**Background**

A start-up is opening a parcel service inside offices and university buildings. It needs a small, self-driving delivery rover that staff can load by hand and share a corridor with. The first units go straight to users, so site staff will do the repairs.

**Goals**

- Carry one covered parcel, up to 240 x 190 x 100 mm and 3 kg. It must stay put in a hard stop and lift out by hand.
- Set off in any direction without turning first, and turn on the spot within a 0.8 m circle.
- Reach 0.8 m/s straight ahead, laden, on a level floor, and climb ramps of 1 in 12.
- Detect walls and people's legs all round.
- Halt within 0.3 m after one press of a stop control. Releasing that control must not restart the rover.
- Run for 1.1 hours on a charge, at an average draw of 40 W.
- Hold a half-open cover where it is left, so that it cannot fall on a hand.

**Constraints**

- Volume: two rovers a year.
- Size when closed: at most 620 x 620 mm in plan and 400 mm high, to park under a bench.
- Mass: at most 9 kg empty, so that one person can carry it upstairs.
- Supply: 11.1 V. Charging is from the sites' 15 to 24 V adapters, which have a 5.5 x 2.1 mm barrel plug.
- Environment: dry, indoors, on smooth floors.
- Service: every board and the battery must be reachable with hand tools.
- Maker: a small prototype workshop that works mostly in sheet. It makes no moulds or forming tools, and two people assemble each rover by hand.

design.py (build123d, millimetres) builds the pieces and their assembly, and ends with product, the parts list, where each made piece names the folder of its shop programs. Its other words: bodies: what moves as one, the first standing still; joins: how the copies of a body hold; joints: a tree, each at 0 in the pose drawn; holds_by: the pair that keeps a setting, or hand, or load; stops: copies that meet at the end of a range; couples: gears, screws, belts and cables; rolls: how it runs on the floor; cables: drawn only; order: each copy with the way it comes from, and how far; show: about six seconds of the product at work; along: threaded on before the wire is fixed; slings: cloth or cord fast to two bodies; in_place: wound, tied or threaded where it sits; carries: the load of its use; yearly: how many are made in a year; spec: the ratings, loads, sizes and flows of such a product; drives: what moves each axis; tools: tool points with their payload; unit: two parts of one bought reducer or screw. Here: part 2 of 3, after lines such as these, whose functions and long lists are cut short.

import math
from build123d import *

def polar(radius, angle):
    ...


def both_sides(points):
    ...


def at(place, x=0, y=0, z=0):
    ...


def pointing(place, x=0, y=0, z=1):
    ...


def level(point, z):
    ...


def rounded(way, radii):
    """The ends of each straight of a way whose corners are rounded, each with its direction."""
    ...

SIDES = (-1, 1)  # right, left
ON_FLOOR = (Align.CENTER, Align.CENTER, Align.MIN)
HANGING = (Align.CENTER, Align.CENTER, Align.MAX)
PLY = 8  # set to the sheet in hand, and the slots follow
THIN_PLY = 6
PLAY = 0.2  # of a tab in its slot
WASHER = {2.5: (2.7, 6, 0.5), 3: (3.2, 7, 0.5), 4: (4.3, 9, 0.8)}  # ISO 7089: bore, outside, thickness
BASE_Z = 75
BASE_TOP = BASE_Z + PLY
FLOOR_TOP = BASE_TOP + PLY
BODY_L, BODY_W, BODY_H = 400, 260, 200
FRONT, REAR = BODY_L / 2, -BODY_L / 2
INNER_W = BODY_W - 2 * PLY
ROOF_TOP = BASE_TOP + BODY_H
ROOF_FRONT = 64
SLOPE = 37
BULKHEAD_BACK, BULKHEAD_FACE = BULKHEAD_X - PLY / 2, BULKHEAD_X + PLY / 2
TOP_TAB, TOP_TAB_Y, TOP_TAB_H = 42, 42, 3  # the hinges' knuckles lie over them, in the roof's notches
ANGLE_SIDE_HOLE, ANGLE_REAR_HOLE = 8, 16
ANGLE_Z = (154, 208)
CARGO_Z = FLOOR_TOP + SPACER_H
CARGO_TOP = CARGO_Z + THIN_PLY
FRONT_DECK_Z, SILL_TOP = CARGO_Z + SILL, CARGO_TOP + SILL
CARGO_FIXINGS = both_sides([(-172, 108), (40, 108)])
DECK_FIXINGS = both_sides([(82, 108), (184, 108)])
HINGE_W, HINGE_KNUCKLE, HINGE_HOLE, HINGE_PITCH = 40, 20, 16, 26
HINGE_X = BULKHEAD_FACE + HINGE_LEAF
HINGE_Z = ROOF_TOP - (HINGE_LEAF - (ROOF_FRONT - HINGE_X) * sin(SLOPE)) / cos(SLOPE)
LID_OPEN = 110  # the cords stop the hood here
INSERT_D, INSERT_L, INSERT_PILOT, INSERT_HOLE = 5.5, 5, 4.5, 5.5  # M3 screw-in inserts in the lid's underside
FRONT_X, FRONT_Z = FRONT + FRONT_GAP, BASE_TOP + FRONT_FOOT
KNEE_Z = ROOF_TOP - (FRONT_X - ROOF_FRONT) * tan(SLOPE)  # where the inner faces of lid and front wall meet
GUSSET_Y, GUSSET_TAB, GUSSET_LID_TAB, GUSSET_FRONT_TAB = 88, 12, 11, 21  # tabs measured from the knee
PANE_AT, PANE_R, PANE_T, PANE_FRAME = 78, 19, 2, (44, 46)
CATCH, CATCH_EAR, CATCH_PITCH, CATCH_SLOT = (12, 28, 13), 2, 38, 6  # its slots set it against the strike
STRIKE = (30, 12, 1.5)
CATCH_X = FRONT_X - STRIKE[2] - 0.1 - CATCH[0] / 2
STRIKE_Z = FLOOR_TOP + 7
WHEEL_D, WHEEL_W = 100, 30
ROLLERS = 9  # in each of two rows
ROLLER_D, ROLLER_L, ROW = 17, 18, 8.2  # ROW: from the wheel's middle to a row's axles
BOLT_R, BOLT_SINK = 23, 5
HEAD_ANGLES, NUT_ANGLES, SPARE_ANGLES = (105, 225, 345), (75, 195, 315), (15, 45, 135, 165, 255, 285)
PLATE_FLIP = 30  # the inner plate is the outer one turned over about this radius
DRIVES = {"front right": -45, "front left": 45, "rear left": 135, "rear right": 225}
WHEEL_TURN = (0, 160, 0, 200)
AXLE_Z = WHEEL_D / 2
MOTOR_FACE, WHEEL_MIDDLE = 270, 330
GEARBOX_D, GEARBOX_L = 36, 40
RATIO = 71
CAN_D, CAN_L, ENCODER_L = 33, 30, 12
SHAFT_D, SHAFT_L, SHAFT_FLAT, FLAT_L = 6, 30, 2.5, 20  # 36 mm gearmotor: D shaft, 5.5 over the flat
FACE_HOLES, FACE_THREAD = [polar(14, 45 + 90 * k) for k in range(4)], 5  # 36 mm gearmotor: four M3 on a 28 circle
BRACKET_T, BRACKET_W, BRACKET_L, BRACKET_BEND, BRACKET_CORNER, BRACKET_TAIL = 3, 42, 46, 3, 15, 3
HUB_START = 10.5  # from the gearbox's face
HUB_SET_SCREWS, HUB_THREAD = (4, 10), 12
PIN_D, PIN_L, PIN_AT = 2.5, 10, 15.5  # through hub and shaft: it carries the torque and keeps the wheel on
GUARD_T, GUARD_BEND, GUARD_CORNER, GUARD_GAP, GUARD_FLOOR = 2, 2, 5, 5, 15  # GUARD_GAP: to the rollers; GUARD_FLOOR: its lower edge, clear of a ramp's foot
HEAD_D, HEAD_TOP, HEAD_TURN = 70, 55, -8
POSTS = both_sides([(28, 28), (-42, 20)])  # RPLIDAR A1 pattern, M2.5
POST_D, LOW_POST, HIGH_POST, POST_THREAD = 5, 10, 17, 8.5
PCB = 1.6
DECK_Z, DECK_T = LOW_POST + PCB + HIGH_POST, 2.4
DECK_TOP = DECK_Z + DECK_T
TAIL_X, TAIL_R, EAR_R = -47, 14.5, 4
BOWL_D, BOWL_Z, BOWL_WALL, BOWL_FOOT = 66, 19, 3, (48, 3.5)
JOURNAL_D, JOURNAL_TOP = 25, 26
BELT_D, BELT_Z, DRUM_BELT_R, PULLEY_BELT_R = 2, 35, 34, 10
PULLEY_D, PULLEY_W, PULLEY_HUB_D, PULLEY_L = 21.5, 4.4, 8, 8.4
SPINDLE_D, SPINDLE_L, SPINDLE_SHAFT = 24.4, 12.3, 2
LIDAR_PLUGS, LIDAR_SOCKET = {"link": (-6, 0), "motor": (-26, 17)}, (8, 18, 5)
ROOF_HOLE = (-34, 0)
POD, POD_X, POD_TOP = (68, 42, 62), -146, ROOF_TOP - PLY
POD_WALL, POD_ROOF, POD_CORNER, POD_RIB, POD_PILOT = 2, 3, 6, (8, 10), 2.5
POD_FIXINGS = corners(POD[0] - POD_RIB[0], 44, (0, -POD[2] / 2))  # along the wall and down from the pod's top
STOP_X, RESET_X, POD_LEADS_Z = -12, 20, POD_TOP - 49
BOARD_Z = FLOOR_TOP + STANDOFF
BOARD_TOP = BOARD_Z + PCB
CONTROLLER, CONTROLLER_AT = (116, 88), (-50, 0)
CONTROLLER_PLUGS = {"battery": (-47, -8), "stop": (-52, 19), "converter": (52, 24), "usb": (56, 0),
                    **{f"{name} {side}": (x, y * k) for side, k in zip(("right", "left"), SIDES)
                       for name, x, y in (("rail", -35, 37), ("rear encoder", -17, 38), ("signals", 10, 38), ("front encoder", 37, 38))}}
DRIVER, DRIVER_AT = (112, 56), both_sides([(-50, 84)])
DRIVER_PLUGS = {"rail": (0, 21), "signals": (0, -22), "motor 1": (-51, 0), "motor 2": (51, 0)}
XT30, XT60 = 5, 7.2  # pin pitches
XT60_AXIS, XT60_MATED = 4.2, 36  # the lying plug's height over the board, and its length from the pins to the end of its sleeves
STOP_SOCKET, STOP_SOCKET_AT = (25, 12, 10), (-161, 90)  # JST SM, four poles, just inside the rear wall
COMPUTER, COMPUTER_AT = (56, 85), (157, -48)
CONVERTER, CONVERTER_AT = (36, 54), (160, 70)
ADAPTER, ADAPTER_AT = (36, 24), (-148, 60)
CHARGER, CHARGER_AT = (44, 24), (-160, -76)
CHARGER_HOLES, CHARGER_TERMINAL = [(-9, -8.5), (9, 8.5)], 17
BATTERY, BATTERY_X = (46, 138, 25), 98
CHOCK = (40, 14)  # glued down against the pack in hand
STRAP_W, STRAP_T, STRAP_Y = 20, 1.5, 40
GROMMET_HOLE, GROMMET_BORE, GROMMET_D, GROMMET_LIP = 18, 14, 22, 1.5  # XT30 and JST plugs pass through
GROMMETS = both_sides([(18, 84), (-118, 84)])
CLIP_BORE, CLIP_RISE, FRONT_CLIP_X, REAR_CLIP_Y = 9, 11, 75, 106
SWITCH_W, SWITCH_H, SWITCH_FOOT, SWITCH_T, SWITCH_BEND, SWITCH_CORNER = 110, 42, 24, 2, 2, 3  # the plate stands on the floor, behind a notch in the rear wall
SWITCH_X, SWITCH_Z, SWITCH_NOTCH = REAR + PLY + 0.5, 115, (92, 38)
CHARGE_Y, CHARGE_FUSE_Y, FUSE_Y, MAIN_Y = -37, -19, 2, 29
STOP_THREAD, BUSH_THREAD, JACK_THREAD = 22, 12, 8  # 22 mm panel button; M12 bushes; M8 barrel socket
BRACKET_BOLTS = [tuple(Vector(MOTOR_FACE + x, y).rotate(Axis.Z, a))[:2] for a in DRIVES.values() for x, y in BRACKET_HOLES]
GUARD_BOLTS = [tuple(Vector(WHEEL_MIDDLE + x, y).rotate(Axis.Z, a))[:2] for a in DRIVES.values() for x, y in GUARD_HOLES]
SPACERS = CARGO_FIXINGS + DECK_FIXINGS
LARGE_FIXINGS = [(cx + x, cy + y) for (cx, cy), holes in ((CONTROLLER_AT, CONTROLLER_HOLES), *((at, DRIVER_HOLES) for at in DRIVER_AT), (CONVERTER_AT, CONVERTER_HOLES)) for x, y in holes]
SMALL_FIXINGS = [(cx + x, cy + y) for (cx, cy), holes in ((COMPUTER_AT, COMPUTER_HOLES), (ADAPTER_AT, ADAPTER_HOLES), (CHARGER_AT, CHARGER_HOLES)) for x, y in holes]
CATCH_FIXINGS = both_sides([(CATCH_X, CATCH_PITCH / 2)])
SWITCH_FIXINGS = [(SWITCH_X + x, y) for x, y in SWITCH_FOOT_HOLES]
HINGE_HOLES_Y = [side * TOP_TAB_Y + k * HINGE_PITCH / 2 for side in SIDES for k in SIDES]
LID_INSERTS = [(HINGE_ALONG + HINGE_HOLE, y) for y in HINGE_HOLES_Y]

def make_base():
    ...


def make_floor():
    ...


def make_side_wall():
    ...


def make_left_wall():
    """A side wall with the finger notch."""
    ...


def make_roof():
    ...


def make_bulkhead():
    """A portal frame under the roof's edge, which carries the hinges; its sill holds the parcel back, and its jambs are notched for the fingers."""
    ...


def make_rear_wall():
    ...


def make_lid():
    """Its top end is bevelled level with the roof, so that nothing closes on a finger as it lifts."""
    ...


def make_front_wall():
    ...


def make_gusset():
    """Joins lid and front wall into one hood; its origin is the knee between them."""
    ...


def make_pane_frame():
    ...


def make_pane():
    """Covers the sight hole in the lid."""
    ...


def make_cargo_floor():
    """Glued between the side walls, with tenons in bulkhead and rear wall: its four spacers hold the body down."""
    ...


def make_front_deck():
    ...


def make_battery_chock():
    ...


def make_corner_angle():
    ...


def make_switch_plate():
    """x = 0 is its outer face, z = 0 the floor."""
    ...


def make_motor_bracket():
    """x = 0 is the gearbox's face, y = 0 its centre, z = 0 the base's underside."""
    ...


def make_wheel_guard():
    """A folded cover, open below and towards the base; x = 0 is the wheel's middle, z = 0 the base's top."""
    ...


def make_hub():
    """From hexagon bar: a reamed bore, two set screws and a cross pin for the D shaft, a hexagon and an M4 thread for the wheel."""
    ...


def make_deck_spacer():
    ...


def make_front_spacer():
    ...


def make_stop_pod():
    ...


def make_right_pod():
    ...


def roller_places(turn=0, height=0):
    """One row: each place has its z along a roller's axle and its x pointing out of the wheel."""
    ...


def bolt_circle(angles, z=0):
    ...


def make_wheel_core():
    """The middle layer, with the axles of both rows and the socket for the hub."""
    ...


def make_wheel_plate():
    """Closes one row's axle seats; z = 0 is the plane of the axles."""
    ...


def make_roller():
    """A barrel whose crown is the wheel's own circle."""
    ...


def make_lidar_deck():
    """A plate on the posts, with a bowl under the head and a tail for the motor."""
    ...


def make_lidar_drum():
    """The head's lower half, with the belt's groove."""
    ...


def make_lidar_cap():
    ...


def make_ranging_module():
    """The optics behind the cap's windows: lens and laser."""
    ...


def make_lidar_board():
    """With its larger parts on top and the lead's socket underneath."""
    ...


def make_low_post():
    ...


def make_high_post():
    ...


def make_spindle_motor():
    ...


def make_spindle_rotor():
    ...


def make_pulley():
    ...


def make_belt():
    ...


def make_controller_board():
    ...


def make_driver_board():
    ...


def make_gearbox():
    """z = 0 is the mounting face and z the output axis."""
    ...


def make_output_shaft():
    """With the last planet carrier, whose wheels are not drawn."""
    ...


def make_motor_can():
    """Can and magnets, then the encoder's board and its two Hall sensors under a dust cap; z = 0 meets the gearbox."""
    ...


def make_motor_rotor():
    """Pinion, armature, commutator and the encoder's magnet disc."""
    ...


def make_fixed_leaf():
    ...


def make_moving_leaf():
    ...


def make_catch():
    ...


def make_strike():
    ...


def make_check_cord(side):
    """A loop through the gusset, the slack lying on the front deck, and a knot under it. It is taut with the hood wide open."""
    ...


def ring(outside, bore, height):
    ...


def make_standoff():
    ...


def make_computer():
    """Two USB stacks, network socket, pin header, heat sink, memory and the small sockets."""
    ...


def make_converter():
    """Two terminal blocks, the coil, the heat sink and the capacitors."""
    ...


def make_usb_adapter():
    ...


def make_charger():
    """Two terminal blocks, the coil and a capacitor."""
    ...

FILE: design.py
def make_stop_socket():
    """A keyed plug with its latch, in a socket that stands on an adhesive foot; the plug draws out toward -x."""
    length, width, height = STOP_SOCKET
    with BuildPart() as socket:
        Box(length, width - 2, height - 2, align=ON_FLOOR)
        Box(length / 2, width, height - 1, align=(Align.MIN, Align.CENTER, Align.MIN))
        Box(length / 2, width / 3, height, align=ON_FLOOR)
    return socket.part


def make_battery():
    with BuildPart() as battery:
        Box(*BATTERY, align=ON_FLOOR)
        fillet(battery.edges().filter_by(Axis.Z), 3)
        with Locations((0, -BATTERY[1] / 2, BATTERY[2] / 2 + 3)):  # XT60 socket
            Box(16, 16, 8)
    return battery.part


def make_strap():
    """A loop round the battery, the floor and the base."""
    height = BATTERY[2] + 2 * PLY
    with BuildPart() as strap:
        with BuildSketch(Plane.XZ):
            with Locations((0, height / 2)):
                RectangleRounded(BATTERY[0] + 2 * STRAP_T, height + 2 * STRAP_T, STRAP_T)
                Rectangle(BATTERY[0], height, mode=Mode.SUBTRACT)
        extrude(amount=STRAP_W / 2, both=True)
    return strap.part


def make_grommet():
    with BuildPart() as grommet:
        with Locations((0, 0, -GROMMET_LIP), (0, 0, PLY)):
            Cylinder(GROMMET_D / 2, GROMMET_LIP, align=ON_FLOOR)
        Cylinder(GROMMET_HOLE / 2, PLY, align=ON_FLOOR)
        Hole(GROMMET_BORE / 2)
    return grommet.part


def make_cable_clip():
    """A self-adhesive foot with an eye along x."""
    with BuildPart() as clip:
        Box(16, 16, 1.5, align=ON_FLOOR)
        Box(6, 5, CLIP_RISE, align=ON_FLOOR)
        with Locations(Pos(0, 0, CLIP_RISE) * Rot(0, 90, 0)):
            Cylinder(CLIP_BORE / 2 + 1.2, 6)
            Hole(CLIP_BORE / 2)
    return clip.part


def make_stop_button():
    """z = 0 is the panel's outer face."""
    with BuildPart() as button:
        with BuildSketch(Plane.XZ) as section:
            Polygon((0, -36), (9.5, -36), (9.5, -14), (STOP_THREAD / 2, -14), (STOP_THREAD / 2, 0), (14, 0), (14, 6), (9, 6), (9, 11), (18, 11), (18, 19), (0, 21), align=None)
            fillet(section.vertices().sort_by_distance((18, 19, 0))[0], 4)
        revolve(axis=Axis.Z)
        with Locations((0, 0, -36)), GridLocations(10, 0, 2, 1):
            Box(2.8, 0.8, 6, align=HANGING)
    return button.part


def make_reset_button():
    """z = 0 is the panel's outer face."""
    with BuildPart() as button:
        with BuildSketch(Plane.XZ):
            Polygon((0, -16), (5, -16), (5, -10), (BUSH_THREAD / 2, -10), (BUSH_THREAD / 2, 0), (7.5, 0), (7, 2), (4.5, 2), (4.5, 4), (0, 4.5), align=None)
        revolve(axis=Axis.Z)
        with Locations((0, 0, -16)), GridLocations(5, 0, 2, 1):
            Box(0.6, 2.8, 5, align=HANGING)
    return button.part


def make_main_switch():
    """A toggle switch; z = 0 is the panel's outer face."""
    with BuildPart() as switch:
        with Locations((0, 0, -SWITCH_T)):
            Box(28, 16, 20, align=HANGING)
            Cylinder(BUSH_THREAD / 2, 10, align=ON_FLOOR)
        with Locations(Pos(0, 0, 5) * Rot(0, 8, 0)):
            Cone(2, 2.8, 19, align=ON_FLOOR)
        with Locations((0, 0, -SWITCH_T - 20)), GridLocations(16, 0, 2, 1):
            Box(0.8, 6.3, 8, align=HANGING)
    return switch.part


def make_fuse_holder():
    """z = 0 is the panel's outer face."""
    with BuildPart() as holder:
        with BuildSketch(Plane.XZ):
            Polygon((0, -32), (5, -32), (5, -11), (BUSH_THREAD / 2, -11), (BUSH_THREAD / 2, 0), (7.5, 0), (7.5, 3), (6.5, 3), (6, 12), (0, 12), align=None)
        revolve(axis=Axis.Z)
        with Locations((0, 0, -32)), GridLocations(7, 0, 2, 1):
            Box(0.8, 4.8, 6, align=HANGING)
    return holder.part


def make_charge_socket():
    """For a 5.5 x 2.1 barrel plug; z = 0 is the panel's outer face."""
    with BuildPart() as socket:
        with BuildSketch(Plane.XZ):
            Polygon((0, -14), (JACK_THREAD / 2 - 0.5, -14), (JACK_THREAD / 2 - 0.5, -9), (JACK_THREAD / 2, -9), (JACK_THREAD / 2, 0), (5, 0), (5, 2),
                    (2.85, 2), (2.85, -8), (1, -8), (1, 0), (0, 0), align=None)
        revolve(axis=Axis.Z)
        with Locations((0, 0, -14)), GridLocations(4, 0, 2, 1):
            Box(0.6, 2.8, 6, align=HANGING)
    return socket.part


# ---------------------------------------------------------------- fasteners; a screw's shank points to -z

def screw(d, length, head, key=None, point=None):
    """head: its outline from the shank up to the axis; key: across flats of a hexagon socket, else a cross recess."""
    tip = [(0, -length), (0.1 * d, -length), (d / 2, point - length)] if point else [(0, -length), (0.39 * d, -length), (d / 2, 0.12 * d - length)]
    top = head[-1][1]
    with BuildPart() as part:
        with BuildSketch(Plane.XZ):
            Polygon(*tip, *head, (0, top), align=None)
        revolve(axis=Axis.Z)
        with BuildSketch(Plane.XY.offset(top)):
            if key:
                RegularPolygon(key / 2, 6, major_radius=False)
            else:
                Rectangle(0.9 * d, 0.22 * d)
                Rectangle(0.22 * d, 0.9 * d)
        extrude(amount=-0.45 * d, mode=Mode.SUBTRACT)
    return part.part


def make_cap_screw(d, length):
    head, key = {2.5: (4.5, 2), 3: (5.5, 2.5), 4: (7, 3)}[d]
    return screw(d, length, [(d / 2, 0), (head / 2, 0), (head / 2, 0.9 * d), (head / 2 - 0.09 * d, d)], key)


def make_button_screw(d, length):
    head, high, key = {2.5: (4.7, 1.4, 1.5), 3: (5.7, 1.65, 2), 4: (7.6, 2.2, 2.5)}[d]
    return screw(d, length, [(d / 2, 0), (head / 2, 0), (head / 2, 0.15 * high), (0.42 * head, 0.55 * high), (0.22 * head, high)], key)


def make_countersunk_screw(d, length):
    return screw(d, length, [(d / 2, -0.62 * d), (1.12 * d, 0)], 2)


def make_tapping_screw(d, length):
    return screw(d, length, [(d / 2, 0), (0.95 * d, 0), (0.95 * d, 0.48 * d), (0.63 * d, 0.83 * d)], point=0.8 * d)


def make_set_screw(d, length):
    return screw(d, length, [(d / 2, 0)], d / 2)


def make_nut(d, across, height, collar=0):
    with BuildPart() as nut:
        with BuildSketch():
            RegularPolygon(across / 2, 6, major_radius=False)
        extrude(amount=height)
        if collar:
            with Locations((0, 0, height)):
                Cone(0.47 * across, 0.4 * across, collar, align=ON_FLOOR)
        Hole(d / 2)
    return nut.part


def make_washer(d):
    bore, outside, thickness = WASHER[d]
    return ring(outside, bore, thickness)


def make_cross_pin():
    with BuildPart() as pin:
        Cylinder(PIN_D / 2, PIN_L)
        chamfer(pin.edges().filter_by(GeomType.CIRCLE), 0.2)
        Hole(PIN_D / 2 - 0.5)
    return pin.part


def make_lid_insert():
    return ring(INSERT_D, 3, INSERT_L)


# ---------------------------------------------------------------- where the pieces stand

OVER = Rot(180, 0, 0)
OUTWARD = Plane((0, 0, 0), x_dir=(0, 0, 1), z_dir=(1, 0, 0)).location
BACKWARD = Plane((0, 0, 0), x_dir=(0, 1, 0), z_dir=(-1, 0, 0)).location
ACROSS, ALONG = Plane.YZ.location, Plane.XZ.location
HINGE = Pos(HINGE_X, 0, HINGE_Z)
LEAF, LID = HINGE * Rot(0, SLOPE, 0), Pos(ROOF_FRONT, 0, ROOF_TOP) * Rot(0, SLOPE, 0)
LIDAR = Pos(0, 0, ROOF_TOP)
HEAD = LIDAR * Rot(0, 0, HEAD_TURN)
SPINDLE = LIDAR * Pos(TAIL_X, 0, DECK_Z)
PANEL = Pos(SWITCH_X, 0, SWITCH_Z) * BACKWARD
POD_PLACE = Pos(POD_X, BODY_W / 2, POD_TOP)
STOP, RESET = (POD_PLACE * Pos(x, POD[1] / 2) for x in (STOP_X, RESET_X))
RIGHT_POD = Pos(POD_X, -BODY_W / 2, POD_TOP) * Rot(0, 0, 180)
RIGHT_STOP = RIGHT_POD * Pos(STOP_X, POD[1] / 2)
STRIKE_FACE = Pos(FRONT_X - STRIKE[2], 0, STRIKE_Z) * BACKWARD
MOTORS = [Rot(0, 0, a) * Pos(MOTOR_FACE, 0, AXLE_Z) * OUTWARD for a in DRIVES.values()]
CANS = [motor * Pos(0, 0, -GEARBOX_L) for motor in MOTORS]
SHAFTS = [motor * Rot(0, 0, turn) for motor, turn in zip(MOTORS, WHEEL_TURN)]
WHEELS = [shaft * Pos(0, 0, WHEEL_MIDDLE - MOTOR_FACE) for shaft in SHAFTS]
WHEEL_FACES = [wheel * face for wheel in WHEELS for face in (Pos(), Rot(0, 0, PLATE_FLIP) * OVER * Rot(0, 0, -PLATE_FLIP))]
ROLLER_PLACES = [face * place for face in WHEEL_FACES for place in roller_places(0, ROW)]
ANGLES = [Pos(REAR + PLY, side * INNER_W / 2, z) * (OVER if side > 0 else Pos()) for side in SIDES for z in ANGLE_Z]
DRIVER_PLACES = [Pos(x, y, BOARD_Z) * Rot(0, 0, 0 if y > 0 else 180) for x, y in DRIVER_AT]
BASE_CLIPS = [Pos(FRONT_CLIP_X, y, BASE_Z) for x, y in GROMMETS[:2]] + [Pos(GROMMETS[2][0], side * REAR_CLIP_Y, BASE_Z) * Rot(0, 0, 90) for side in SIDES]
PULLEY = LIDAR * Pos(TAIL_X, 0, BELT_Z - PULLEY_W / 2)
ROOF_CLIPS = [(-80, 40), (-150, 90)]
CLIP_TURN = -36
CROSS_X = -167.5  # the right stop button's leads cross here, under the roof
CROSS_CLIPS = both_sides([(CROSS_X, 60)])

if __name__ == "__main__":
    gusset, angle, grommet, clip = make_gusset(), make_corner_angle(), make_grommet(), make_cable_clip()
    deck_spacer, front_spacer, insert, cross_pin = make_deck_spacer(), make_front_spacer(), make_lid_insert(), make_cross_pin()
    bracket, gearbox, shaft, can, rotor, hub = make_motor_bracket(), make_gearbox(), make_output_shaft(), make_motor_can(), make_motor_rotor(), make_hub()
    core, plate, roller, guard = make_wheel_core(), make_wheel_plate(), make_roller(), make_wheel_guard()
    fixed_leaf, moving_leaf, low_post, high_post = make_fixed_leaf(), make_moving_leaf(), make_low_post(), make_high_post()
    driver, standoff, strap, chock, fuse_holder = make_driver_board(), make_standoff(), make_strap(), make_battery_chock(), make_fuse_holder()
    bracket_bolt, lock_nut, short_screw, set_screw = make_countersunk_screw(3, 16), make_nut(3, 5.5, 2.4, 1.6), make_button_screw(3, 6), make_set_screw(3, 3)
    wheel_bolt, hub_screw, hinge_screw = make_cap_screw(3, 25), make_cap_screw(4, 16), make_button_screw(3, 16)
    base_screw, deck_screw, wall_screw = make_button_screw(4, 25), make_button_screw(4, 12), make_button_screw(3, 12)
    post_bolt, post_screw = make_cap_screw(2.5, 16), make_button_screw(2.5, 8)
    plate_screw, board_screw, pod_screw = (make_tapping_screw(2.9, length) for length in (9.5, 13, 16))
    fine_screw, bush_nut = make_tapping_screw(2.2, 13), make_nut(BUSH_THREAD, 15, 3)
    stop_button, stop_nut = make_stop_button(), make_nut(STOP_THREAD, 27, 4)
    washer = {d: make_washer(d) for d in WASHER}

    assembly = Compound(children=[
        Pos(0, 0, BASE_Z) * make_base(),  # Base-1
        Pos(0, 0, BASE_TOP) * make_floor(),  # Floor-1
        Pos(0, -INNER_W / 2, BASE_TOP) * ALONG * make_side_wall(),  # Side wall-1
        Pos(0, BODY_W / 2, BASE_TOP) * ALONG * make_left_wall(),  # Left wall-1
        Pos(0, 0, ROOF_TOP - PLY) * make_roof(),  # Roof-1
        Pos(BULKHEAD_BACK, 0, FLOOR_TOP) * ACROSS * make_bulkhead(),  # Bulkhead-1
        Pos(REAR, 0, FLOOR_TOP) * ACROSS * make_rear_wall(),  # Rear wall-1
        *[place * angle for place in ANGLES],  # Corner angle
        *[place * Pos(ANGLE_SIDE_HOLE, -PLY, 0) * ALONG * wall_screw for place in ANGLES],  # Side screw
        *[place * Pos(-PLY, ANGLE_REAR_HOLE, 0) * BACKWARD * wall_screw for place in ANGLES],  # Rear screw
        *[Pos(x, y, FLOOR_TOP) * deck_spacer for x, y in CARGO_FIXINGS],  # Deck spacer
        *[Pos(x, y, FLOOR_TOP) * front_spacer for x, y in DECK_FIXINGS],  # Front spacer
        *[Pos(x, y, BASE_Z) * OVER * washer[4] for x, y in SPACERS],  # Base washer
        *[Pos(x, y, BASE_Z - WASHER[4][2]) * OVER * base_screw for x, y in SPACERS],  # Base screw
        Pos(0, 0, CARGO_Z) * make_cargo_floor(),  # Cargo floor-1
        Pos(0, 0, FRONT_DECK_Z) * make_front_deck(),  # Front deck-1
        *[Pos(x, y, z) * deck_screw for z, fixings in ((CARGO_TOP, CARGO_FIXINGS), (SILL_TOP, DECK_FIXINGS)) for x, y in fixings],  # Deck screw

        LID * make_lid(),  # Lid-1
        Pos(FRONT_X, 0, FRONT_Z) * ACROSS * make_front_wall(),  # Front wall-1
        *[Pos(FRONT_X, side * GUSSET_Y + THIN_PLY / 2, KNEE_Z) * ALONG * gusset for side in SIDES],  # Gusset
        LID * Pos(PANE_AT, 0, PLY) * make_pane_frame(),  # Pane frame-1
        LID * Pos(PANE_AT, 0, PLY) * make_pane(),  # Pane-1
        *[HINGE * Pos(0, side * TOP_TAB_Y) * Rot(0, 90, 0) * OVER * fixed_leaf for side in SIDES],  # Fixed leaf
        *[LEAF * Pos(0, side * TOP_TAB_Y) * moving_leaf for side in SIDES],  # Moving leaf
        *[LID * Pos(x, y) * insert for x, y in LID_INSERTS],  # Lid insert
        *[LEAF * Pos(HINGE_HOLE, y) * OVER * short_screw for y in HINGE_HOLES_Y],  # Lid screw
        *[Pos(BULKHEAD_BACK, y, HINGE_Z - HINGE_HOLE) * BACKWARD * washer[3] for y in HINGE_HOLES_Y],  # Hinge washer
        *[Pos(BULKHEAD_BACK - WASHER[3][2], y, HINGE_Z - HINGE_HOLE) * BACKWARD * hinge_screw for y in HINGE_HOLES_Y],  # Hinge screw
        *[Pos(HINGE_X, y, HINGE_Z - HINGE_HOLE) * ACROSS * lock_nut for y in HINGE_HOLES_Y],  # Hinge nut
        make_check_cord(SIDES[0]),  # Right check cord-1
        make_check_cord(SIDES[1]),  # Left check cord-1
        Pos(CATCH_X, 0, FLOOR_TOP) * make_catch(),  # Catch-1
        *[Pos(x, y, FLOOR_TOP + CATCH_EAR) * plate_screw for x, y in CATCH_FIXINGS],  # Catch screw
        STRIKE_FACE * make_strike(),  # Strike-1

        *[Rot(0, 0, a) * Pos(MOTOR_FACE, 0, BASE_Z) * bracket for a in DRIVES.values()],  # Motor bracket
        *[Pos(x, y, BASE_TOP) * bracket_bolt for x, y in BRACKET_BOLTS],  # Bracket bolt
        *[Pos(x, y, BASE_Z - BRACKET_T) * OVER * lock_nut for x, y in BRACKET_BOLTS],  # Bracket nut
        *[Rot(0, 0, a) * Pos(WHEEL_MIDDLE, 0, BASE_TOP) * guard for a in DRIVES.values()],  # Wheel guard
        *[Pos(x, y, BASE_TOP + GUARD_T) * hinge_screw for x, y in GUARD_BOLTS],  # Guard screw
        *[Pos(x, y, BASE_Z) * OVER * washer[3] for x, y in GUARD_BOLTS],  # Guard washer
        *[Pos(x, y, BASE_Z - WASHER[3][2]) * OVER * lock_nut for x, y in GUARD_BOLTS],  # Guard nut
        *[place * gearbox for place in MOTORS],  # Gearbox
        *[place * shaft for place in SHAFTS],  # Output shaft
        *[place * can for place in CANS],  # Motor with encoder
        *[place * rotor for place in CANS],  # Motor rotor
        *[place * Pos(x, y, BRACKET_T) * short_screw for place in MOTORS for x, y in FACE_HOLES],  # Motor screw
        *[place * Pos(0, 0, HUB_START) * hub for place in SHAFTS],  # Hub
        *[place * Pos(SHAFT_FLAT + 3, 0, HUB_START + z) * Rot(0, 90, 0) * set_screw for place in SHAFTS for z in HUB_SET_SCREWS],  # Set screw
        *[place * Pos(0, 0, HUB_START + PIN_AT) * Rot(90, 0, 0) * cross_pin for place in SHAFTS],  # Cross pin
        *[place * core for place in WHEELS],  # Wheel core
        *[face * Pos(0, 0, ROW) * plate for face in WHEEL_FACES],  # Wheel plate
        *[face * hole * wheel_bolt for face in WHEEL_FACES for hole in bolt_circle(HEAD_ANGLES, WHEEL_W / 2 - BOLT_SINK)],  # Wheel bolt
        *[face * hole * lock_nut for face in WHEEL_FACES for hole in bolt_circle(NUT_ANGLES, WHEEL_W / 2 - BOLT_SINK)],  # Wheel nut
        *[place * roller for place in ROLLER_PLACES],  # Roller
        *[place * Pos(0, 0, ROW) * washer[4] for place in WHEELS],  # Hub washer
        *[place * Pos(0, 0, ROW + WASHER[4][2]) * hub_screw for place in WHEELS],  # Hub screw

        *[LIDAR * Pos(x, y, 0) * low_post for x, y in POSTS],  # Low post
        LIDAR * Pos(0, 0, LOW_POST) * make_lidar_board(),  # Lidar board-1
        *[LIDAR * Pos(x, y, LOW_POST + PCB) * high_post for x, y in POSTS],  # High post
        *[LIDAR * Pos(x, y, -PLY) * OVER * washer[2.5] for x, y in POSTS],  # Post washer
        *[LIDAR * Pos(x, y, -PLY - WASHER[2.5][2]) * OVER * post_bolt for x, y in POSTS],  # Post bolt
        *[LIDAR * Pos(x, y, DECK_TOP) * post_screw for x, y in POSTS],  # Post screw
        LIDAR * make_lidar_deck(),  # Lidar deck-1
        HEAD * make_lidar_drum(),  # Lidar drum-1
        HEAD * make_ranging_module(),  # Ranging module-1
        HEAD * make_lidar_cap(),  # Lidar cap-1
        SPINDLE * make_spindle_motor(),  # Lidar motor-1
        SPINDLE * make_spindle_rotor(),  # Lidar motor rotor-1
        PULLEY * make_pulley(),  # Pulley-1
        LIDAR * Pos(0, 0, BELT_Z) * make_belt(),  # Belt-1

        Pos(*CONTROLLER_AT, BOARD_Z) * make_controller_board(),  # Controller board-1
        Pos(*STOP_SOCKET_AT, FLOOR_TOP) * make_stop_socket(),  # Stop socket-1
        *[place * driver for place in DRIVER_PLACES],  # Driver board
        Pos(*CONVERTER_AT, BOARD_Z) * make_converter(),  # Converter-1
        Pos(*COMPUTER_AT, BOARD_Z) * make_computer(),  # Computer-1
        Pos(*ADAPTER_AT, BOARD_Z) * make_usb_adapter(),  # USB adapter-1
        Pos(*CHARGER_AT, BOARD_Z) * make_charger(),  # Charger-1
        *[Pos(x, y, FLOOR_TOP) * standoff for x, y in LARGE_FIXINGS + SMALL_FIXINGS],  # Standoff
        *[Pos(x, y, BOARD_TOP) * board_screw for x, y in LARGE_FIXINGS],  # Board screw
        *[Pos(x, y, BOARD_TOP) * fine_screw for x, y in SMALL_FIXINGS],  # Small board screw
        Pos(BATTERY_X, 0, FLOOR_TOP) * make_battery(),  # Battery-1
        *[Pos(BATTERY_X, side * (BATTERY[1] + CHOCK[1] + PLAY) / 2, FLOOR_TOP) * chock for side in SIDES],  # Battery chock
        *[Pos(BATTERY_X, side * STRAP_Y, BASE_Z) * strap for side in SIDES],  # Battery strap
        *[Pos(x, y, BASE_Z) * grommet for x, y in GROMMETS],  # Grommet
        Pos(*ROOF_HOLE, ROOF_TOP - PLY) * grommet,  # Grommet-5
        Pos(POD_X, BODY_W / 2, POD_LEADS_Z) * ALONG * grommet,  # Grommet-6
        Pos(POD_X, -INNER_W / 2, POD_LEADS_Z) * ALONG * grommet,  # Grommet-7
        *[place * OVER * clip for place in BASE_CLIPS],  # Cable clip
        *[Pos(x, y, ROOF_TOP - PLY) * Rot(0, 0, CLIP_TURN) * OVER * clip for x, y in ROOF_CLIPS],  # Cable clip
        *[Pos(x, y, ROOF_TOP - PLY) * Rot(0, 0, 90) * OVER * clip for x, y in CROSS_CLIPS],  # Cable clip
        POD_PLACE * make_stop_pod(),  # Stop pod-1
        RIGHT_POD * make_right_pod(),  # Right pod-1
        *[place * Pos(x, -PLY, z) * ALONG * pod_screw for place in (POD_PLACE, RIGHT_POD) for x, z in POD_FIXINGS],  # Pod screw
        *[place * stop_button for place in (STOP, RIGHT_STOP)],  # Stop button
        *[place * Pos(0, 0, -POD_ROOF) * OVER * stop_nut for place in (STOP, RIGHT_STOP)],  # Stop button nut
        RESET * make_reset_button(),  # Reset button-1
        RESET * Pos(0, 0, -POD_ROOF) * OVER * bush_nut,  # Bush nut-1
        Pos(SWITCH_X, 0, FLOOR_TOP) * make_switch_plate(),  # Switch plate-1
        *[Pos(x, y, FLOOR_TOP + SWITCH_T) * plate_screw for x, y in SWITCH_FIXINGS],  # Switch plate screw
        PANEL * Pos(MAIN_Y, 0) * make_main_switch(),  # Main switch-1
        PANEL * Pos(MAIN_Y, 0) * bush_nut,  # Bush nut-2
        PANEL * Pos(FUSE_Y, 0) * fuse_holder,  # Fuse holder-1
        PANEL * Pos(FUSE_Y, 0, -SWITCH_T) * OVER * bush_nut,  # Bush nut-3
        PANEL * Pos(CHARGE_FUSE_Y, 0) * fuse_holder,  # Charge fuse holder-1
        PANEL * Pos(CHARGE_FUSE_Y, 0, -SWITCH_T) * OVER * bush_nut,  # Bush nut-4
        PANEL * Pos(CHARGE_Y, 0) * make_charge_socket(),  # Charge socket-1
        PANEL * Pos(CHARGE_Y, 0, -SWITCH_T) * OVER * make_nut(JACK_THREAD, 10, 2),  # Charge socket nut-1
    ])


# ---------------------------------------------------------------- cables

def cable(d, colour, *way, body="frame"):
    """A cable along the corners of its way, each rounded to a little over three diameters."""
    through = rounded(way, len(way) * [3.2 * d])
    return {"d": d, "finish": f"{colour} rubber", "through": [[body, [round(v, 2) for v in p], [round(v, 3) for v in run]] for p, run in through]}


def controller_plug(name, x=0, y=0):
    return at(Pos(*CONTROLLER_AT, BOARD_TOP) * Pos(CONTROLLER_PLUGS[name]), x, y)


def driver_plug(side, name, x=0, y=0):
    return at(DRIVER_PLACES[side > 0] * Pos(DRIVER_PLUGS[name]), 0, 0, PCB) + Vector(x, y)


def down_to(plug, z):
    return level(plug, z), plug


def arch(start, end, z):
    return start, level(start, z), *down_to(end, z)


LOW, MIDDLE, HIGH = FLOOR_TOP + 31, FLOOR_TOP + 35, FLOOR_TOP + 39  # three layers of cables under the cargo floor; the top one leaves 24 for a mated XT30
POLES = (("red", 1), ("black", -1))


def motor_cables():
    """Two power leads and the encoder's cable, from each motor through a clip under the base and up through its grommet."""
    cables = []
    for name, can in zip(DRIVES, CANS):
        end, hand = name.split()
        side, front = SIDES[hand == "left"], end == "front"
        hole = Vector(GROMMETS[2 * (not front) + (side > 0)])
        across = Vector(pointing(can, 0, 1, 0))
        across *= math.copysign(1, across.Y if front else across.X)
        for colour, k, d in (("red", 1, 2), ("black", -1, 2), ("white", 0, 3)):
            start = at(can, 0, 0, -CAN_L - ENCODER_L) + across * 6 * k
            rise = level(hole + Vector(0 if front else 3.2 * k, 3.2 * k), BASE_Z - CLIP_RISE)
            to_clip = Vector(FRONT_CLIP_X + 20, rise.Y, rise.Z) if front else Vector(rise.X, side * (REAR_CLIP_Y + 9), rise.Z)
            way = [start, start - Vector(pointing(can)) * (12 if front else 6), to_clip, rise]
            plug = driver_plug(side, "motor 2" if front == (side > 0) else "motor 1", 0, k * XT30 / 2) if k else controller_plug(f"{end} encoder {hand}")
            z = HIGH if k else LOW
            cables.append(cable(d, colour, *way, level(rise, z), *down_to(plug, z)))
    return cables


def supply_cables():
    socket = Vector(BATTERY_X, -BATTERY[1] / 2 - 8, FLOOR_TOP + BATTERY[2] / 2 + 3)
    tags = lambda y, pitch, depth: [at(PANEL, y + k * pitch / 2, 0, -depth) for k in SIDES]
    jack, charge_fuse, fuse, main = tags(CHARGE_Y, 4, 20), tags(CHARGE_FUSE_Y, 7, 38), tags(FUSE_Y, 7, 38), tags(MAIN_Y, 16, 30)
    lane = lambda k, y: [socket + Vector(k * XT60 / 2, 0), socket + Vector(k * XT60 / 2, -14 - 2 * k), (76, -91 - 2 * k, 110), (36, y, SWITCH_Z)]
    ahead = lambda point, reach: point + Vector(reach, 0)
    minus, plus = [controller_plug("battery", 0, k * XT60 / 2) + Vector(0, 0, XT60_AXIS) for k in SIDES]
    lying = lambda pin: [ahead(pin, -XT60_MATED - 11), pin]
    inlet, outlet = [[Vector(CHARGER_AT[0] + side * CHARGER_TERMINAL, CHARGER_AT[1] + 2.5 * k, BOARD_TOP + 10) for k in SIDES] for side in SIDES]
    cables = [
        cable(3, "red", *lane(-1, -47), (-122, -47, SWITCH_Z), (-122, fuse[0].Y, SWITCH_Z), fuse[0]),
        cable(3, "black", *lane(1, -52), (lying(minus)[0].X, -52, SWITCH_Z), *lying(minus)),
        cable(3, "red", fuse[1], ahead(fuse[1], 16), ahead(main[1], 24), main[1]),
        cable(3, "red", main[0], ahead(main[0], 14), *lying(plus)),
        cable(2, "red", jack[1], ahead(jack[1], 12), level(ahead(jack[1], 12), HIGH), *down_to(inlet[1], HIGH)),
        cable(2, "black", jack[0], ahead(jack[0], 7), ahead(jack[0], 7) + Vector(0, -14, 10), *down_to(inlet[0], MIDDLE - 1)),
        cable(2, "red", outlet[1], level(outlet[1], HIGH), level(ahead(charge_fuse[0], 8), HIGH), ahead(charge_fuse[0], 8), charge_fuse[0]),
        cable(2, "red", charge_fuse[1], ahead(charge_fuse[1], 8), level(ahead(charge_fuse[1], 8), HIGH), *down_to(fuse[1] + Vector(-2, 0, 2.4), HIGH)),
        cable(2, "black", outlet[0], level(outlet[0], HIGH + 3), (-130, -40, HIGH + 3), *down_to(minus - Vector(0, 2), HIGH + 3)),
    ]
    for colour, k in POLES:
        for side, hand in zip(SIDES, ("right", "left")):
            cables.append(cable(2.5, colour, *arch(controller_plug(f"rail {hand}", -side * k * XT30 / 2), driver_plug(side, "rail", -side * k * XT30 / 2), HIGH)))
        plug = controller_plug("converter", 0, 2 * k)
        inlet, outlet = [Vector(CONVERTER_AT[0] - 2.5 * k, CONVERTER_AT[1] + y, BOARD_TOP + 10) for y in (-22, 22)]
        pin = Vector(COMPUTER_AT[0] - 24.5, COMPUTER_AT[1] - 30.5 - 2.5 * k, BOARD_TOP + 8.5)
        cables.append(cable(2, colour, plug, level(plug, LOW), (inlet.X, plug.Y, LOW), *down_to(inlet, LOW)))
        cables.append(cable(2, colour, outlet, level(outlet, HIGH + 1.5 + 1.2 * k), (pin.X, 60, HIGH + 1.5 + 1.2 * k), *down_to(pin, HIGH + 1.5 + 1.2 * k)))
    return cables


def right_stop_way(n, y):
    """The way of one lead from the left wall, under the roof, to the right stop button."""
    tag, x, z = at(RIGHT_STOP, 5 * SIDES[n], 0, -42), CROSS_X + 1.5 - 3 * n, ROOF_TOP - PLY - CLIP_RISE + 3
    aside, lane = 0.8 - 1.6 * n, -y - 1.6 * n
    return [(x, y, POD_LEADS_Z), (x, y, z), (x, lane, z), (x, lane, POD_LEADS_Z), (POD_X + aside, lane, POD_LEADS_Z),
            (POD_X + aside, -BODY_W / 2 - 7, POD_LEADS_Z + aside), level(tag, POD_LEADS_Z + aside), tag]


def stop_cables():
    """Two leads from each button in the left pod, through the wall and down the rear corner to the stop socket, and one cable on to the controller.
    One lead of the stop button goes by way of the right stop button, which puts the two in series."""
    tags = [at(STOP, 5 * k, 0, -42) for k in SIDES] + [at(RESET, 2.5 * k, 0, -21) for k in SIDES]
    mouth, tail = [Vector(STOP_SOCKET_AT[0] + k * STOP_SOCKET[0] / 2, STOP_SOCKET_AT[1], FLOOR_TOP + 4.5) for k in SIDES]
    cables = [cable(3.5, "yellow", tail, tail + Vector(12, 0), level(tail + Vector(12, 0), MIDDLE), *down_to(controller_plug("stop"), MIDDLE))]
    for k, (tag, colour) in enumerate(zip(tags, ("yellow", "yellow", "white", "white"))):
        aside = 1.6 * (k - 1.5)
        drop, z = Vector(REAR + PLY + 10.5, INNER_W / 2 - 8.5 - aside), mouth.Z + aside
        start = [tag, level(tag, POD_LEADS_Z + aside), (POD_X + aside, BODY_W / 2 + 7, POD_LEADS_Z + aside), (POD_X + aside, drop.Y, POD_LEADS_Z)]
        end = [level(drop, POD_LEADS_Z), level(drop, z), (drop.X, mouth.Y, z), level(mouth, z)]
        if k == 1:
            out, back = [right_stop_way(n, drop.Y) for n in (0, 1)]
            cables += [cable(1.2, colour, *start, *out), cable(1.2, colour, *reversed(back), *end)]
        else:
            cables.append(cable(1.2, colour, *start, *end))
    return cables


def data_cables():
    usb = [Vector(COMPUTER_AT[0] + x, COMPUTER_AT[1] + 44.5, BOARD_TOP + 12) for x in (1, 19)]
    pico = controller_plug("usb") + Vector(0, 0, 2)
    adapter_usb, adapter_link = [Vector(ADAPTER_AT[0] + x, ADAPTER_AT[1], BOARD_TOP + z) for x, z in ((18, 2), (-17, 3))]
    link, under_roof = at(LIDAR * Pos(LIDAR_PLUGS["link"]), -LIDAR_SOCKET[0] / 2, 0, LOW_POST - 2.5), ROOF_TOP - PLY - CLIP_RISE
    drop = Vector(REAR + PLY + 6.5, INNER_W / 2 - 7)
    cables = [
        *[cable(3.5, "grey", *arch(controller_plug(f"signals {hand}"), driver_plug(side, "signals"), LOW)) for side, hand in zip(SIDES, ("right", "left"))],
        cable(3.5, "blue", usb[0], usb[0] + Vector(0, 14), (134, 10.5, LOW), (52, 10.5, LOW), pico + Vector(22, 0), pico),
        cable(3.5, "blue", usb[1], usb[1] + Vector(0, 20), (150, 16.5, MIDDLE), (128, 16.5, MIDDLE), (96, 50, MIDDLE), (72, 50, MIDDLE), (36, 50, 114), (-98, 50, 114), adapter_usb + Vector(12, 0), adapter_usb),
        cable(3, "black", link, (*ROOF_HOLE, link.Z), (*ROOF_HOLE, under_roof), (ROOF_CLIPS[0][0] + 14, ROOF_CLIPS[0][1] - 10, under_roof),
              level(drop, under_roof), level(drop, adapter_link.Z), (drop.X, adapter_link.Y, adapter_link.Z), adapter_link),
    ]
    for colour, k in POLES:
        tag = at(SPINDLE, *polar(SPINDLE_D / 2, 40 + 6 * k), 1.2 - SPINDLE_L)
        cables.append(cable(0.8, colour, tag, *down_to(at(LIDAR * Pos(LIDAR_PLUGS["motor"]), 0, 1.5 * k, LOW_POST + PCB + 2.5), tag.Z)))
    return cables


# ---------------------------------------------------------------- the product

def copies(name, count, group=0):
    """The names of one run of copies: the first count of them, or the second, and so on."""
    return [f"{name}-{group * count + k + 1}" for k in range(count)]


def parts(counts, group=0):
    return [copy for name, count in counts.items() for copy in copies(name, count, group)]


def made(folder, material, finish):
    return {"folder": folder, "material": material, "finish": finish}


def bought(name, finish=None, material=None, grams=None, **more):
    return {"bought": name, **{key: value for key, value in (("finish", finish), ("material", material), ("grams", grams)) if value}, **more}


def thread(male, d, pitch, start, end):
    return {"male": male, "d": d, "pitch": pitch, "from": list(start), "to": list(end)}


def put(names, way=None, travel=30):
    step = {"put": [names] if isinstance(names, str) else names}
    return {**step, "from": list(way), "travel": travel} if way else step


def group(name, *steps):
    return {"group": name, "steps": list(steps)}


UP, DOWN, AHEAD, ASTERN, LEFT, RIGHT = (0, 0, 1), (0, 0, -1), (1, 0, 0), (-1, 0, 0), (0, 1, 0), (0, -1, 0)
GEARMOTOR = ("36 mm DC gear motor 12 V, 150 rpm, 2.7 N m and 5.5 A stalled, with 71:1 planetary gearbox, "
             "hardened cross-drilled 6 mm D shaft in two ball bearings and 64-count 3.3 V Hall encoder")
OMNI_WHEEL = "double-row omni wheel 100 x 30 for 15 kg, 18 rubber rollers, 12 mm hexagon drive"
SCANNER = "Slamtec RPLIDAR A1M8 360 degree laser scanner 5 V 2 W, with its motor"
TORQUE_HINGE = "torque hinge 40 mm, 0.5 N m"
WHEEL_PARTS = {"Wheel core": 1, "Wheel plate": 2, "Wheel bolt": 6, "Wheel nut": 6}  # and the rollers
SCANNER_PARTS = {"Low post": 4, "Lidar board": 1, "High post": 4, "Post screw": 4, "Lidar deck": 1, "Lidar drum": 1, "Ranging module": 1, "Lidar cap": 1,
                 "Lidar motor": 1, "Lidar motor rotor": 1, "Pulley": 1, "Belt": 1}
WALLS = ["Side wall-1", "Left wall-1"]
WHEEL_NAMES = [f"{name} wheel" for name in DRIVES]
CORDS = ["Right check cord-1", "Left check cord-1"]
TRIP = 500


def roller_turns(distance):
    """Going ahead, each wheel also travels along its axle, and its rollers take that travel in turn."""
    share = math.degrees(distance / (2 * ROLLERS) / (ROLLER_D / 2))
    return {f"roller {k + 1}": round(-share * pointing(WHEEL_FACES[k // ROLLERS])[0]) for k in range(len(ROLLER_PLACES))}


def drive_steps(k):
    """One corner: the gearmotor, the hub and the wheel."""
    n, out, back = k + 1, pointing(MOTORS[k]), pointing(MOTORS[k], z=-1)
    return [put([f"{name}-{n}" for name in ("Gearbox", "Output shaft", "Motor with encoder", "Motor rotor")], back, 40), put(copies("Motor screw", len(FACE_HOLES), k), out),
            put(f"Hub-{n}", out), put(f"Cross pin-{n}", pointing(SHAFTS[k], 0, 1, 0), 12), put(copies("Set screw", 2, k), pointing(SHAFTS[k], 1, 0, 0), 8),
            put(parts({**WHEEL_PARTS, "Roller": 2 * ROLLERS}, k), out, 40), put(f"Hub washer-{n}", out), put(f"Hub screw-{n}", out)]


product = {
    "name": "Plywood omni-wheel delivery rover",
    "yearly": 2,
    "pieces": {
        **{name: made(name.lower().replace(" ", "_"), "plywood", "#ea9c5e plywood") for name in
           ("Base", "Floor", "Side wall", "Left wall", "Roof", "Bulkhead", "Rear wall", "Cargo floor", "Front deck", "Lid", "Front wall", "Gusset", "Battery chock")},
        "Pane frame": made("pane_frame", "acrylic", "#3a3028 plastic"),
        "Pane": made("pane", "acrylic", "#f4ec8c plastic"),
        "Switch plate": made("switch_plate", "aluminium 5052-H32", "aluminium"),
        "Corner angle": made("corner_angle", "aluminium 6061-T6", "aluminium"),
        "Motor bracket": made("motor_bracket", "aluminium 5052-H32", "black paint"),
        "Wheel guard": made("wheel_guard", "aluminium 5052-H32", "black paint"),
        "Hub": made("hub", "stainless steel 303", "stainless steel"),
        "Deck spacer": made("deck_spacer", "aluminium 6061-T6", "aluminium"),
        "Front spacer": made("front_spacer", "aluminium 6061-T6", "aluminium"),
        "Stop pod": made("stop_pod", "PETG", "yellow plastic"),
        "Right pod": made("right_pod", "PETG", "yellow plastic"),

        "Controller board": made("controller_board", "FR4", "green plastic"),
        "Driver board": made("driver_board", "FR4", "red plastic"),

        "Gearbox": bought(GEARMOTOR, "#2e2a26 paint", "steel", 150, threads=[thread(False, 3, 0.5, (x, y, 0), (x, y, -FACE_THREAD)) for x, y in FACE_HOLES]),
        "Output shaft": bought(GEARMOTOR, "steel", "steel", 26),
        "Motor with encoder": bought(GEARMOTOR, "black paint", "steel", 68),
        "Motor rotor": bought(GEARMOTOR, "copper", "steel", 40),
        "Wheel core": bought(OMNI_WHEEL, "#54443a plastic", "PA6", 112),
        "Wheel plate": bought(OMNI_WHEEL, "#54443a plastic", "PA6", 34),
        "Wheel bolt": bought(OMNI_WHEEL, "blackened steel", "steel", 1.8),
        "Wheel nut": bought(OMNI_WHEEL, "zinc steel", "steel", 0.5),
        "Roller": bought(OMNI_WHEEL, "#6e5240 rubber", "rubber", 5.4),
        "Low post": bought(SCANNER, "black", "brass", 1.3, threads=[thread(False, 2.5, 0.45, (0, 0, 0), (0, 0, POST_THREAD))]),
        "High post": bought(SCANNER, "black", "brass", 2.4),
        "Post screw": bought(SCANNER, "blackened steel", "steel", 0.4),
        "Lidar board": bought(SCANNER, "white plastic", "FR4", 22),
        **{name: bought(SCANNER, "#26262a plastic", "ABS", grams) for name, grams in (("Lidar deck", 42), ("Lidar drum", 24), ("Lidar cap", 12), ("Pulley", 2))},
        "Ranging module": bought(SCANNER, "#15201a plastic", "ABS", 28),
        "Lidar motor": bought(SCANNER, "steel", "steel", 21),
        "Lidar motor rotor": bought(SCANNER, "steel", "steel", 0.6),
        "Belt": bought(SCANNER, "black rubber", "rubber", 1),
        "Computer": bought("Raspberry Pi 4 single-board computer 5 V 7 W, with heat sink", "green plastic", "FR4", 52),
        "Converter": bought("step-down converter module 12 V to 5 V 5 A", "blue plastic", "FR4", 30),
        "USB adapter": bought("USB serial adapter module 5 V", "blue plastic", "FR4", 6),
        "Charger": bought("lithium charger module, 15 to 24 V in, 12.6 V 2 A out, with blocking diodes at inlet and outlet", "blue plastic", "FR4", 14),
        "Battery": bought("lithium polymer battery 11.1 V 5 Ah with 25 A protection and balancing board, thermistor and XT60 socket", "#20407a plastic", "lithium polymer", 390),
        "Battery strap": bought("hook-and-loop strap 20 x 250", "black fabric", "fabric", 4, flexible=True),
        "Stop button": bought("latching emergency stop button 22 mm, normally closed, 24 V 3 A", "red plastic", "PA6", 35, threads=[thread(True, STOP_THREAD, 1, (0, 0, 0), (0, 0, -14))]),
        "Reset button": bought("push button 12 mm, normally open, 24 V 1 A", "blue plastic", "PA6", 5, threads=[thread(True, BUSH_THREAD, 1, (0, 0, 0), (0, 0, -10))]),
        "Stop socket": bought("JST SM plug and socket, 4 poles, on a self-adhesive foot", "black plastic", "PA6", 2),
        "Stop button nut": bought("panel nut M22x1", "black plastic", "PA6", 2, threads=[thread(False, STOP_THREAD, 1, (0, 0, 0), (0, 0, 4))]),
        "Main switch": bought("toggle switch 12 V 25 A", "chrome", "steel", 24, threads=[thread(True, BUSH_THREAD, 1, (0, 0, -2), (0, 0, 8))]),
        **{name: bought(f"panel fuse holder with {fuse} fuse, 6.3 x 32", "black plastic", "bakelite", 8, threads=[thread(True, BUSH_THREAD, 1, (0, 0, 0), (0, 0, -11))])
           for name, fuse in (("Fuse holder", "slow 15 A"), ("Charge fuse holder", "quick 3 A"))},
        "Bush nut": bought("panel nut M12x1", "nickel", "brass", 2, threads=[thread(False, BUSH_THREAD, 1, (0, 0, 0), (0, 0, 3))]),
        "Charge socket": bought("panel barrel socket 5.5 x 2.1", "black plastic", "PA6", 4, threads=[thread(True, JACK_THREAD, 0.75, (0, 0, 0), (0, 0, -9))]),
        "Charge socket nut": bought("panel nut M8x0.75", "nickel", "brass", 0.6, threads=[thread(False, JACK_THREAD, 0.75, (0, 0, 0), (0, 0, 2))]),
        **{f"{hand} check cord": bought("braided polyester cord 3 mm", "black fabric", "fabric", 2) for hand in ("Right", "Left")},
        "Fixed leaf": bought(TORQUE_HINGE, "blackened steel", "steel", 14),
        "Moving leaf": bought(TORQUE_HINGE, "blackened steel", "steel", 12),
        "Lid insert": bought("screw-in insert for wood, M3 x 5", "brass", "brass", 0.5,
                             threads=[thread(False, 3, 0.5, (0, 0, 0), (0, 0, INSERT_L)), thread(True, INSERT_D, -1, (0, 0, 0), (0, 0, INSERT_L))]),
        "Catch": bought("magnetic cabinet catch 8 N", "white plastic", "ABS", 12),
        "Strike": bought("self-adhesive strike plate for a magnetic catch", "zinc steel", "steel", 4),
        "Grommet": bought("rubber grommet for an 18 mm hole in 8 mm", "black rubber", "rubber", 1.7),
        "Cable clip": bought("self-adhesive cable clip", "black plastic", "PA6", 1),
        "Standoff": bought("nylon spacer 6 x 3.2 x 5", "white plastic", "PA6", 0.12),

        "Cross pin": bought(f"spring pin {PIN_D} x {PIN_L}, ISO 8752", "blackened steel", "spring steel", 0.25),
        "Bracket bolt": bought("ISO10642 M3x16"),
        **{name: bought("ISO10511 M3") for name in ("Bracket nut", "Hinge nut", "Guard nut")},
        "Motor screw": bought("ISO7380 M3x6", "blackened steel"),
        "Set screw": bought("ISO4026 M3x3", "blackened steel"),
        "Hub screw": bought("ISO4762 M4x16", "blackened steel"),
        **{name: bought("ISO7089 M4") for name in ("Hub washer", "Base washer")},
        "Base screw": bought("ISO7380 M4x25"),
        "Deck screw": bought("ISO7380 M4x12"),
        **{name: bought("ISO7380 M3x12", "blackened steel") for name in ("Side screw", "Rear screw")},
        **{name: bought("ISO7380 M3x16") for name in ("Hinge screw", "Guard screw")},
        **{name: bought("ISO7089 M3") for name in ("Hinge washer", "Guard washer")},
        "Lid screw": bought("ISO7380 M3x6"),
        "Post washer": bought("ISO7089 M2.5"),
        "Post bolt": bought("ISO4762 M2.5x16"),
        "Small board screw": bought("TAPPING 2.2x13"),
        "Pod screw": bought("TAPPING 2.9x16"),
        "Board screw": bought("TAPPING 2.9x13"),
        **{name: bought("TAPPING 2.9x9.5") for name in ("Catch screw", "Switch plate screw")},
    },
    "bodies": {
        "frame": ["Base-1"],
        **{wheel: parts({"Output shaft": 1, "Hub": 1, "Set screw": 2, "Cross pin": 1, **WHEEL_PARTS, "Hub washer": 1, "Hub screw": 1}, k) for k, wheel in enumerate(WHEEL_NAMES)},
        **{f"{name} rotor": [f"Motor rotor-{k + 1}"] for k, name in enumerate(DRIVES)},
        **{f"roller {k + 1}": [f"Roller-{k + 1}"] for k in range(len(ROLLER_PLACES))},
        "head": ["Lidar drum-1", "Lidar cap-1", "Ranging module-1"],
        "pulley": ["Pulley-1", "Lidar motor rotor-1"],
        "hood": ["Lid-1", "Front wall-1", "Pane frame-1", "Pane-1", "Strike-1", *copies("Gusset", 2), *copies("Moving leaf", 2), *copies("Lid insert", 4), *copies("Lid screw", 4)],
    },
    "joins": [
        ["Floor-1", "Base-1", "glue"],
        *[[wall, panel, "glue"] for wall in WALLS for panel in ("Cargo floor-1", "Bulkhead-1", "Roof-1")],
        ["Bulkhead-1", "Cargo floor-1", "glue"], ["Bulkhead-1", "Roof-1", "glue"],
        *[[gusset, panel, "glue"] for gusset in copies("Gusset", 2) for panel in ("Lid-1", "Front wall-1")],
        ["Pane frame-1", "Lid-1", "glue"], ["Pane-1", "Lid-1", "glue"], ["Strike-1", "Front wall-1", "glue"],
        *[[f"Cross pin-{k + 1}", f"Hub-{k + 1}", "press"] for k in range(len(DRIVES))],
        *[[screw, f"{part}-{k + 1}", "glue"] for name, count, part in (("Hub screw", 1, "Hub"), ("Set screw", 2, "Hub"), ("Motor screw", len(FACE_HOLES), "Gearbox"))
          for k in range(len(DRIVES)) for screw in copies(name, count, k)],
        *[[f"{screw}-{n + 1}", f"{part}-{n + 1}", "glue"] for screw, part in (("Deck screw", "Deck spacer"), ("Side screw", "Corner angle"), ("Post bolt", "Low post"), ("Lid screw", "Lid insert"))
          for n in range(4)],
        *[[screw, post, "glue"] for screw, post in zip(copies("Base screw", 4, 1), copies("Front spacer", 4))],
        # Knots, adhesives and straps
        *[[cord, panel, "tie"] for cord, gusset in zip(CORDS, copies("Gusset", 2)) for panel in (gusset, "Front deck-1")],
        ["Stop socket-1", "Floor-1", "glue"],
        *[[clip, panel, "glue"] for clip, panel in zip(copies("Cable clip", 8), 4 * ["Base-1"] + 4 * ["Roof-1"])],
        *[[strap, "Battery-1", "tie"] for strap in copies("Battery strap", 2)],  # closed by hook and loop
        *[[chock, "Floor-1", "glue"] for chock in copies("Battery chock", 2)],
    ],
    "joints": [
        *[{"name": wheel, "type": "hinge", "on": "frame", "moves": wheel, "at": place.position, "axis": pointing(place)} for wheel, place in zip(WHEEL_NAMES, MOTORS)],
        *[{"name": f"{name} rotor", "type": "hinge", "on": "frame", "moves": f"{name} rotor", "at": place.position, "axis": pointing(place)} for name, place in zip(DRIVES, CANS)],
        {"name": "lidar", "type": "hinge", "on": "frame", "moves": "head", "at": at(LIDAR, z=(BOWL_Z + JOURNAL_TOP) / 2), "axis": UP},
        {"name": "lidar motor", "type": "hinge", "on": "frame", "moves": "pulley", "at": SPINDLE.position, "axis": UP},
        {"name": "lid", "type": "hinge", "on": "frame", "moves": "hood", "at": HINGE.position, "axis": RIGHT, "range": [0, LID_OPEN], "holds_by": ["Fixed leaf-1", "Moving leaf-1"]},
        *[{"name": f"roller {k + 1}", "type": "hinge", "on": WHEEL_NAMES[k // (2 * ROLLERS)], "moves": f"roller {k + 1}", "at": place.position, "axis": pointing(place)}
          for k, place in enumerate(ROLLER_PLACES)],
    ],
    "stops": [{"joint": "lid", "at": 0, "between": ["Lid-1", "Side wall-1"]}],
    "slings": [[cord, "frame", "hood"] for cord in CORDS],  # straight with the hood wide open, they are its stop
    "couples": [
        # The gearbox's stages between pinion and last carrier are not drawn
        *[{"follows": f"{name} rotor", "drive": f"{name} wheel", "ratio": RATIO, "between": [f"Motor rotor-{k + 1}", f"Output shaft-{k + 1}"], "unit": True} for k, name in enumerate(DRIVES)],
        {"follows": "lidar motor", "drive": "lidar", "between": ["Pulley-1", "Lidar drum-1"], "belt": "Belt-1"},
    ],
    "drives": [
        *[{"joint": wheel, "by": [f"Gearbox-{k + 1}", f"Output shaft-{k + 1}"], "rated": 0.65, "peak": 2.45, "speed": 830} for k, wheel in enumerate(WHEEL_NAMES)],
        {"joint": "lidar", "by": ["Lidar motor-1", "Lidar motor rotor-1"], "rated": 0.002, "peak": 0.008, "speed": 3600},
    ],
    # The rover also goes sideways and diagonally, and spins on the spot; only the way ahead is listed
    "rolls": {"along": AHEAD, "wheels": [[wheel, *copies("Roller", 2 * ROLLERS, k)] for k, wheel in enumerate(WHEEL_NAMES)]},
    "tools": [{"on": "Cargo floor-1", "at": [-60, 0, CARGO_TOP], "payload_kg": 3}],
    "carries": [{"on": ["Cargo floor-1"], "newtons": 30}],

    # Rails
    #   battery 11.1 V: pack > 15 A fuse > main switch > controller J1; 3 mm leads, lying XT60
    #   charging 12.6 V, 2 A: charge socket (15 to 24 V) > charger > 3 A fuse > 15 A fuse > pack, whose board balances and guards the cells; 2 mm leads.
    #     The charger's diodes keep the socket's pin dead and block a reversed adapter
    #   motors 11.1 V, 5.5 A running, 22 A all stalled: controller relay K1 (30 A) > J3, J4 > each driver's J1; 2.5 mm leads, XT30
    #   computer 5 V, 5 A: controller F1 (3 A) > J5 > converter > the computer's pin header; the lidar (0.5 A) hangs on its USB
    #   logic 5 V and 3.3 V, 0.1 A: controller U1 > microcontroller A1; U3 > encoders and inertial unit U2
    # Loads and inputs
    #   wheel motors, 5.5 A stalled: one MOSFET bridge (35 A) each, then a self-resetting fuse that holds 2 A (1.5 A at 50 C) and opens in a stall; driver J3 and J4; 2 mm leads, XT30
    #   braking: driver relays K1 and K2 short the motors whenever they drop: on the stop button, the watchdog or the main switch. The laden rover
    #     halts from 1 m/s in 0.2 m; it has no parking brake, and creeps 2 cm/s on a ramp of 1 in 12
    #   bridges' inputs and the brake relays' coils (Q2): controller J6, J7 > each driver's J2; grey cables
    #   wheel encoders: controller J8 to J11 (JST XH); white cables
    #   stop and reset buttons: controller F2 (0.5 A) > J12 (JST PH, which no encoder plug fits) > stop socket > left pod, with the right pod's stop button in series; yellow and white leads. Either stop drops the latch K2, and with it K1 and the brakes' release;
    #     only the reset button picks K2 up again. A1 reads the latch, drops its commands, and keeps K1 open through Q1 until it is sent new ones
    #   lidar: its own socket > black cable > USB adapter; it drives its motor itself
    #   microcontroller and USB adapter: blue USB cables to the computer
    # Each lead ends in a keyed plug, a screw terminal or a push-on tag, but is drawn bare up to its socket
    "cables": supply_cables() + motor_cables() + stop_cables() + data_cables(),

    # The chassis is wired in the open. The body is built aside and lowered onto it, and its two plugs are joined before the rear wall goes on.
    # For service: take off the rear wall, draw those plugs, undo the eight screws under the base, and lift the body with both decks
    "order": [
        put("Base-1"),
        put(copies("Motor bracket", 4), DOWN, 20), put(copies("Bracket bolt", 16), UP), put(copies("Bracket nut", 16), DOWN, 15),
        *[step for k in range(len(DRIVES)) for step in drive_steps(k)],
        put(copies("Wheel guard", 4), UP, 100), put(copies("Guard screw", 8), UP), put(copies("Guard washer", 8), DOWN), put(copies("Guard nut", 8), DOWN, 15),
        put(copies("Grommet", 4), UP), put(copies("Cable clip", 4), DOWN),
        put("Floor-1", UP), put(copies("Front spacer", 4), UP), put(copies("Base washer", 4, 1), DOWN), put(copies("Base screw", 4, 1), DOWN),
        put(copies("Standoff", len(LARGE_FIXINGS + SMALL_FIXINGS)), UP),
        put(["Controller board-1", *copies("Driver board", 2), "Converter-1", "Computer-1", "USB adapter-1", "Charger-1", "Stop socket-1"], UP, 60),
        put(copies("Board screw", len(LARGE_FIXINGS)) + copies("Small board screw", len(SMALL_FIXINGS)), UP),
        group("switch panel", put("Switch plate-1"), put("Main switch-1", AHEAD, 40), put("Bush nut-2", ASTERN),
              put(["Fuse holder-1", "Charge fuse holder-1"], ASTERN, 50), put(copies("Bush nut", 2, 1), AHEAD, 50),
              put("Charge socket-1", ASTERN), put("Charge socket nut-1", AHEAD)),
        put("@switch panel", UP, 60), put(copies("Switch plate screw", 2), UP),
        put("Catch-1", UP), put(copies("Catch screw", 2), UP),
        put(copies("Battery chock", 2), UP), put("Battery-1", UP, 60), {"put": copies("Battery strap", 2), "in_place": "threaded"},
        put("Front deck-1", UP), put(copies("Deck screw", 4, 1), UP),
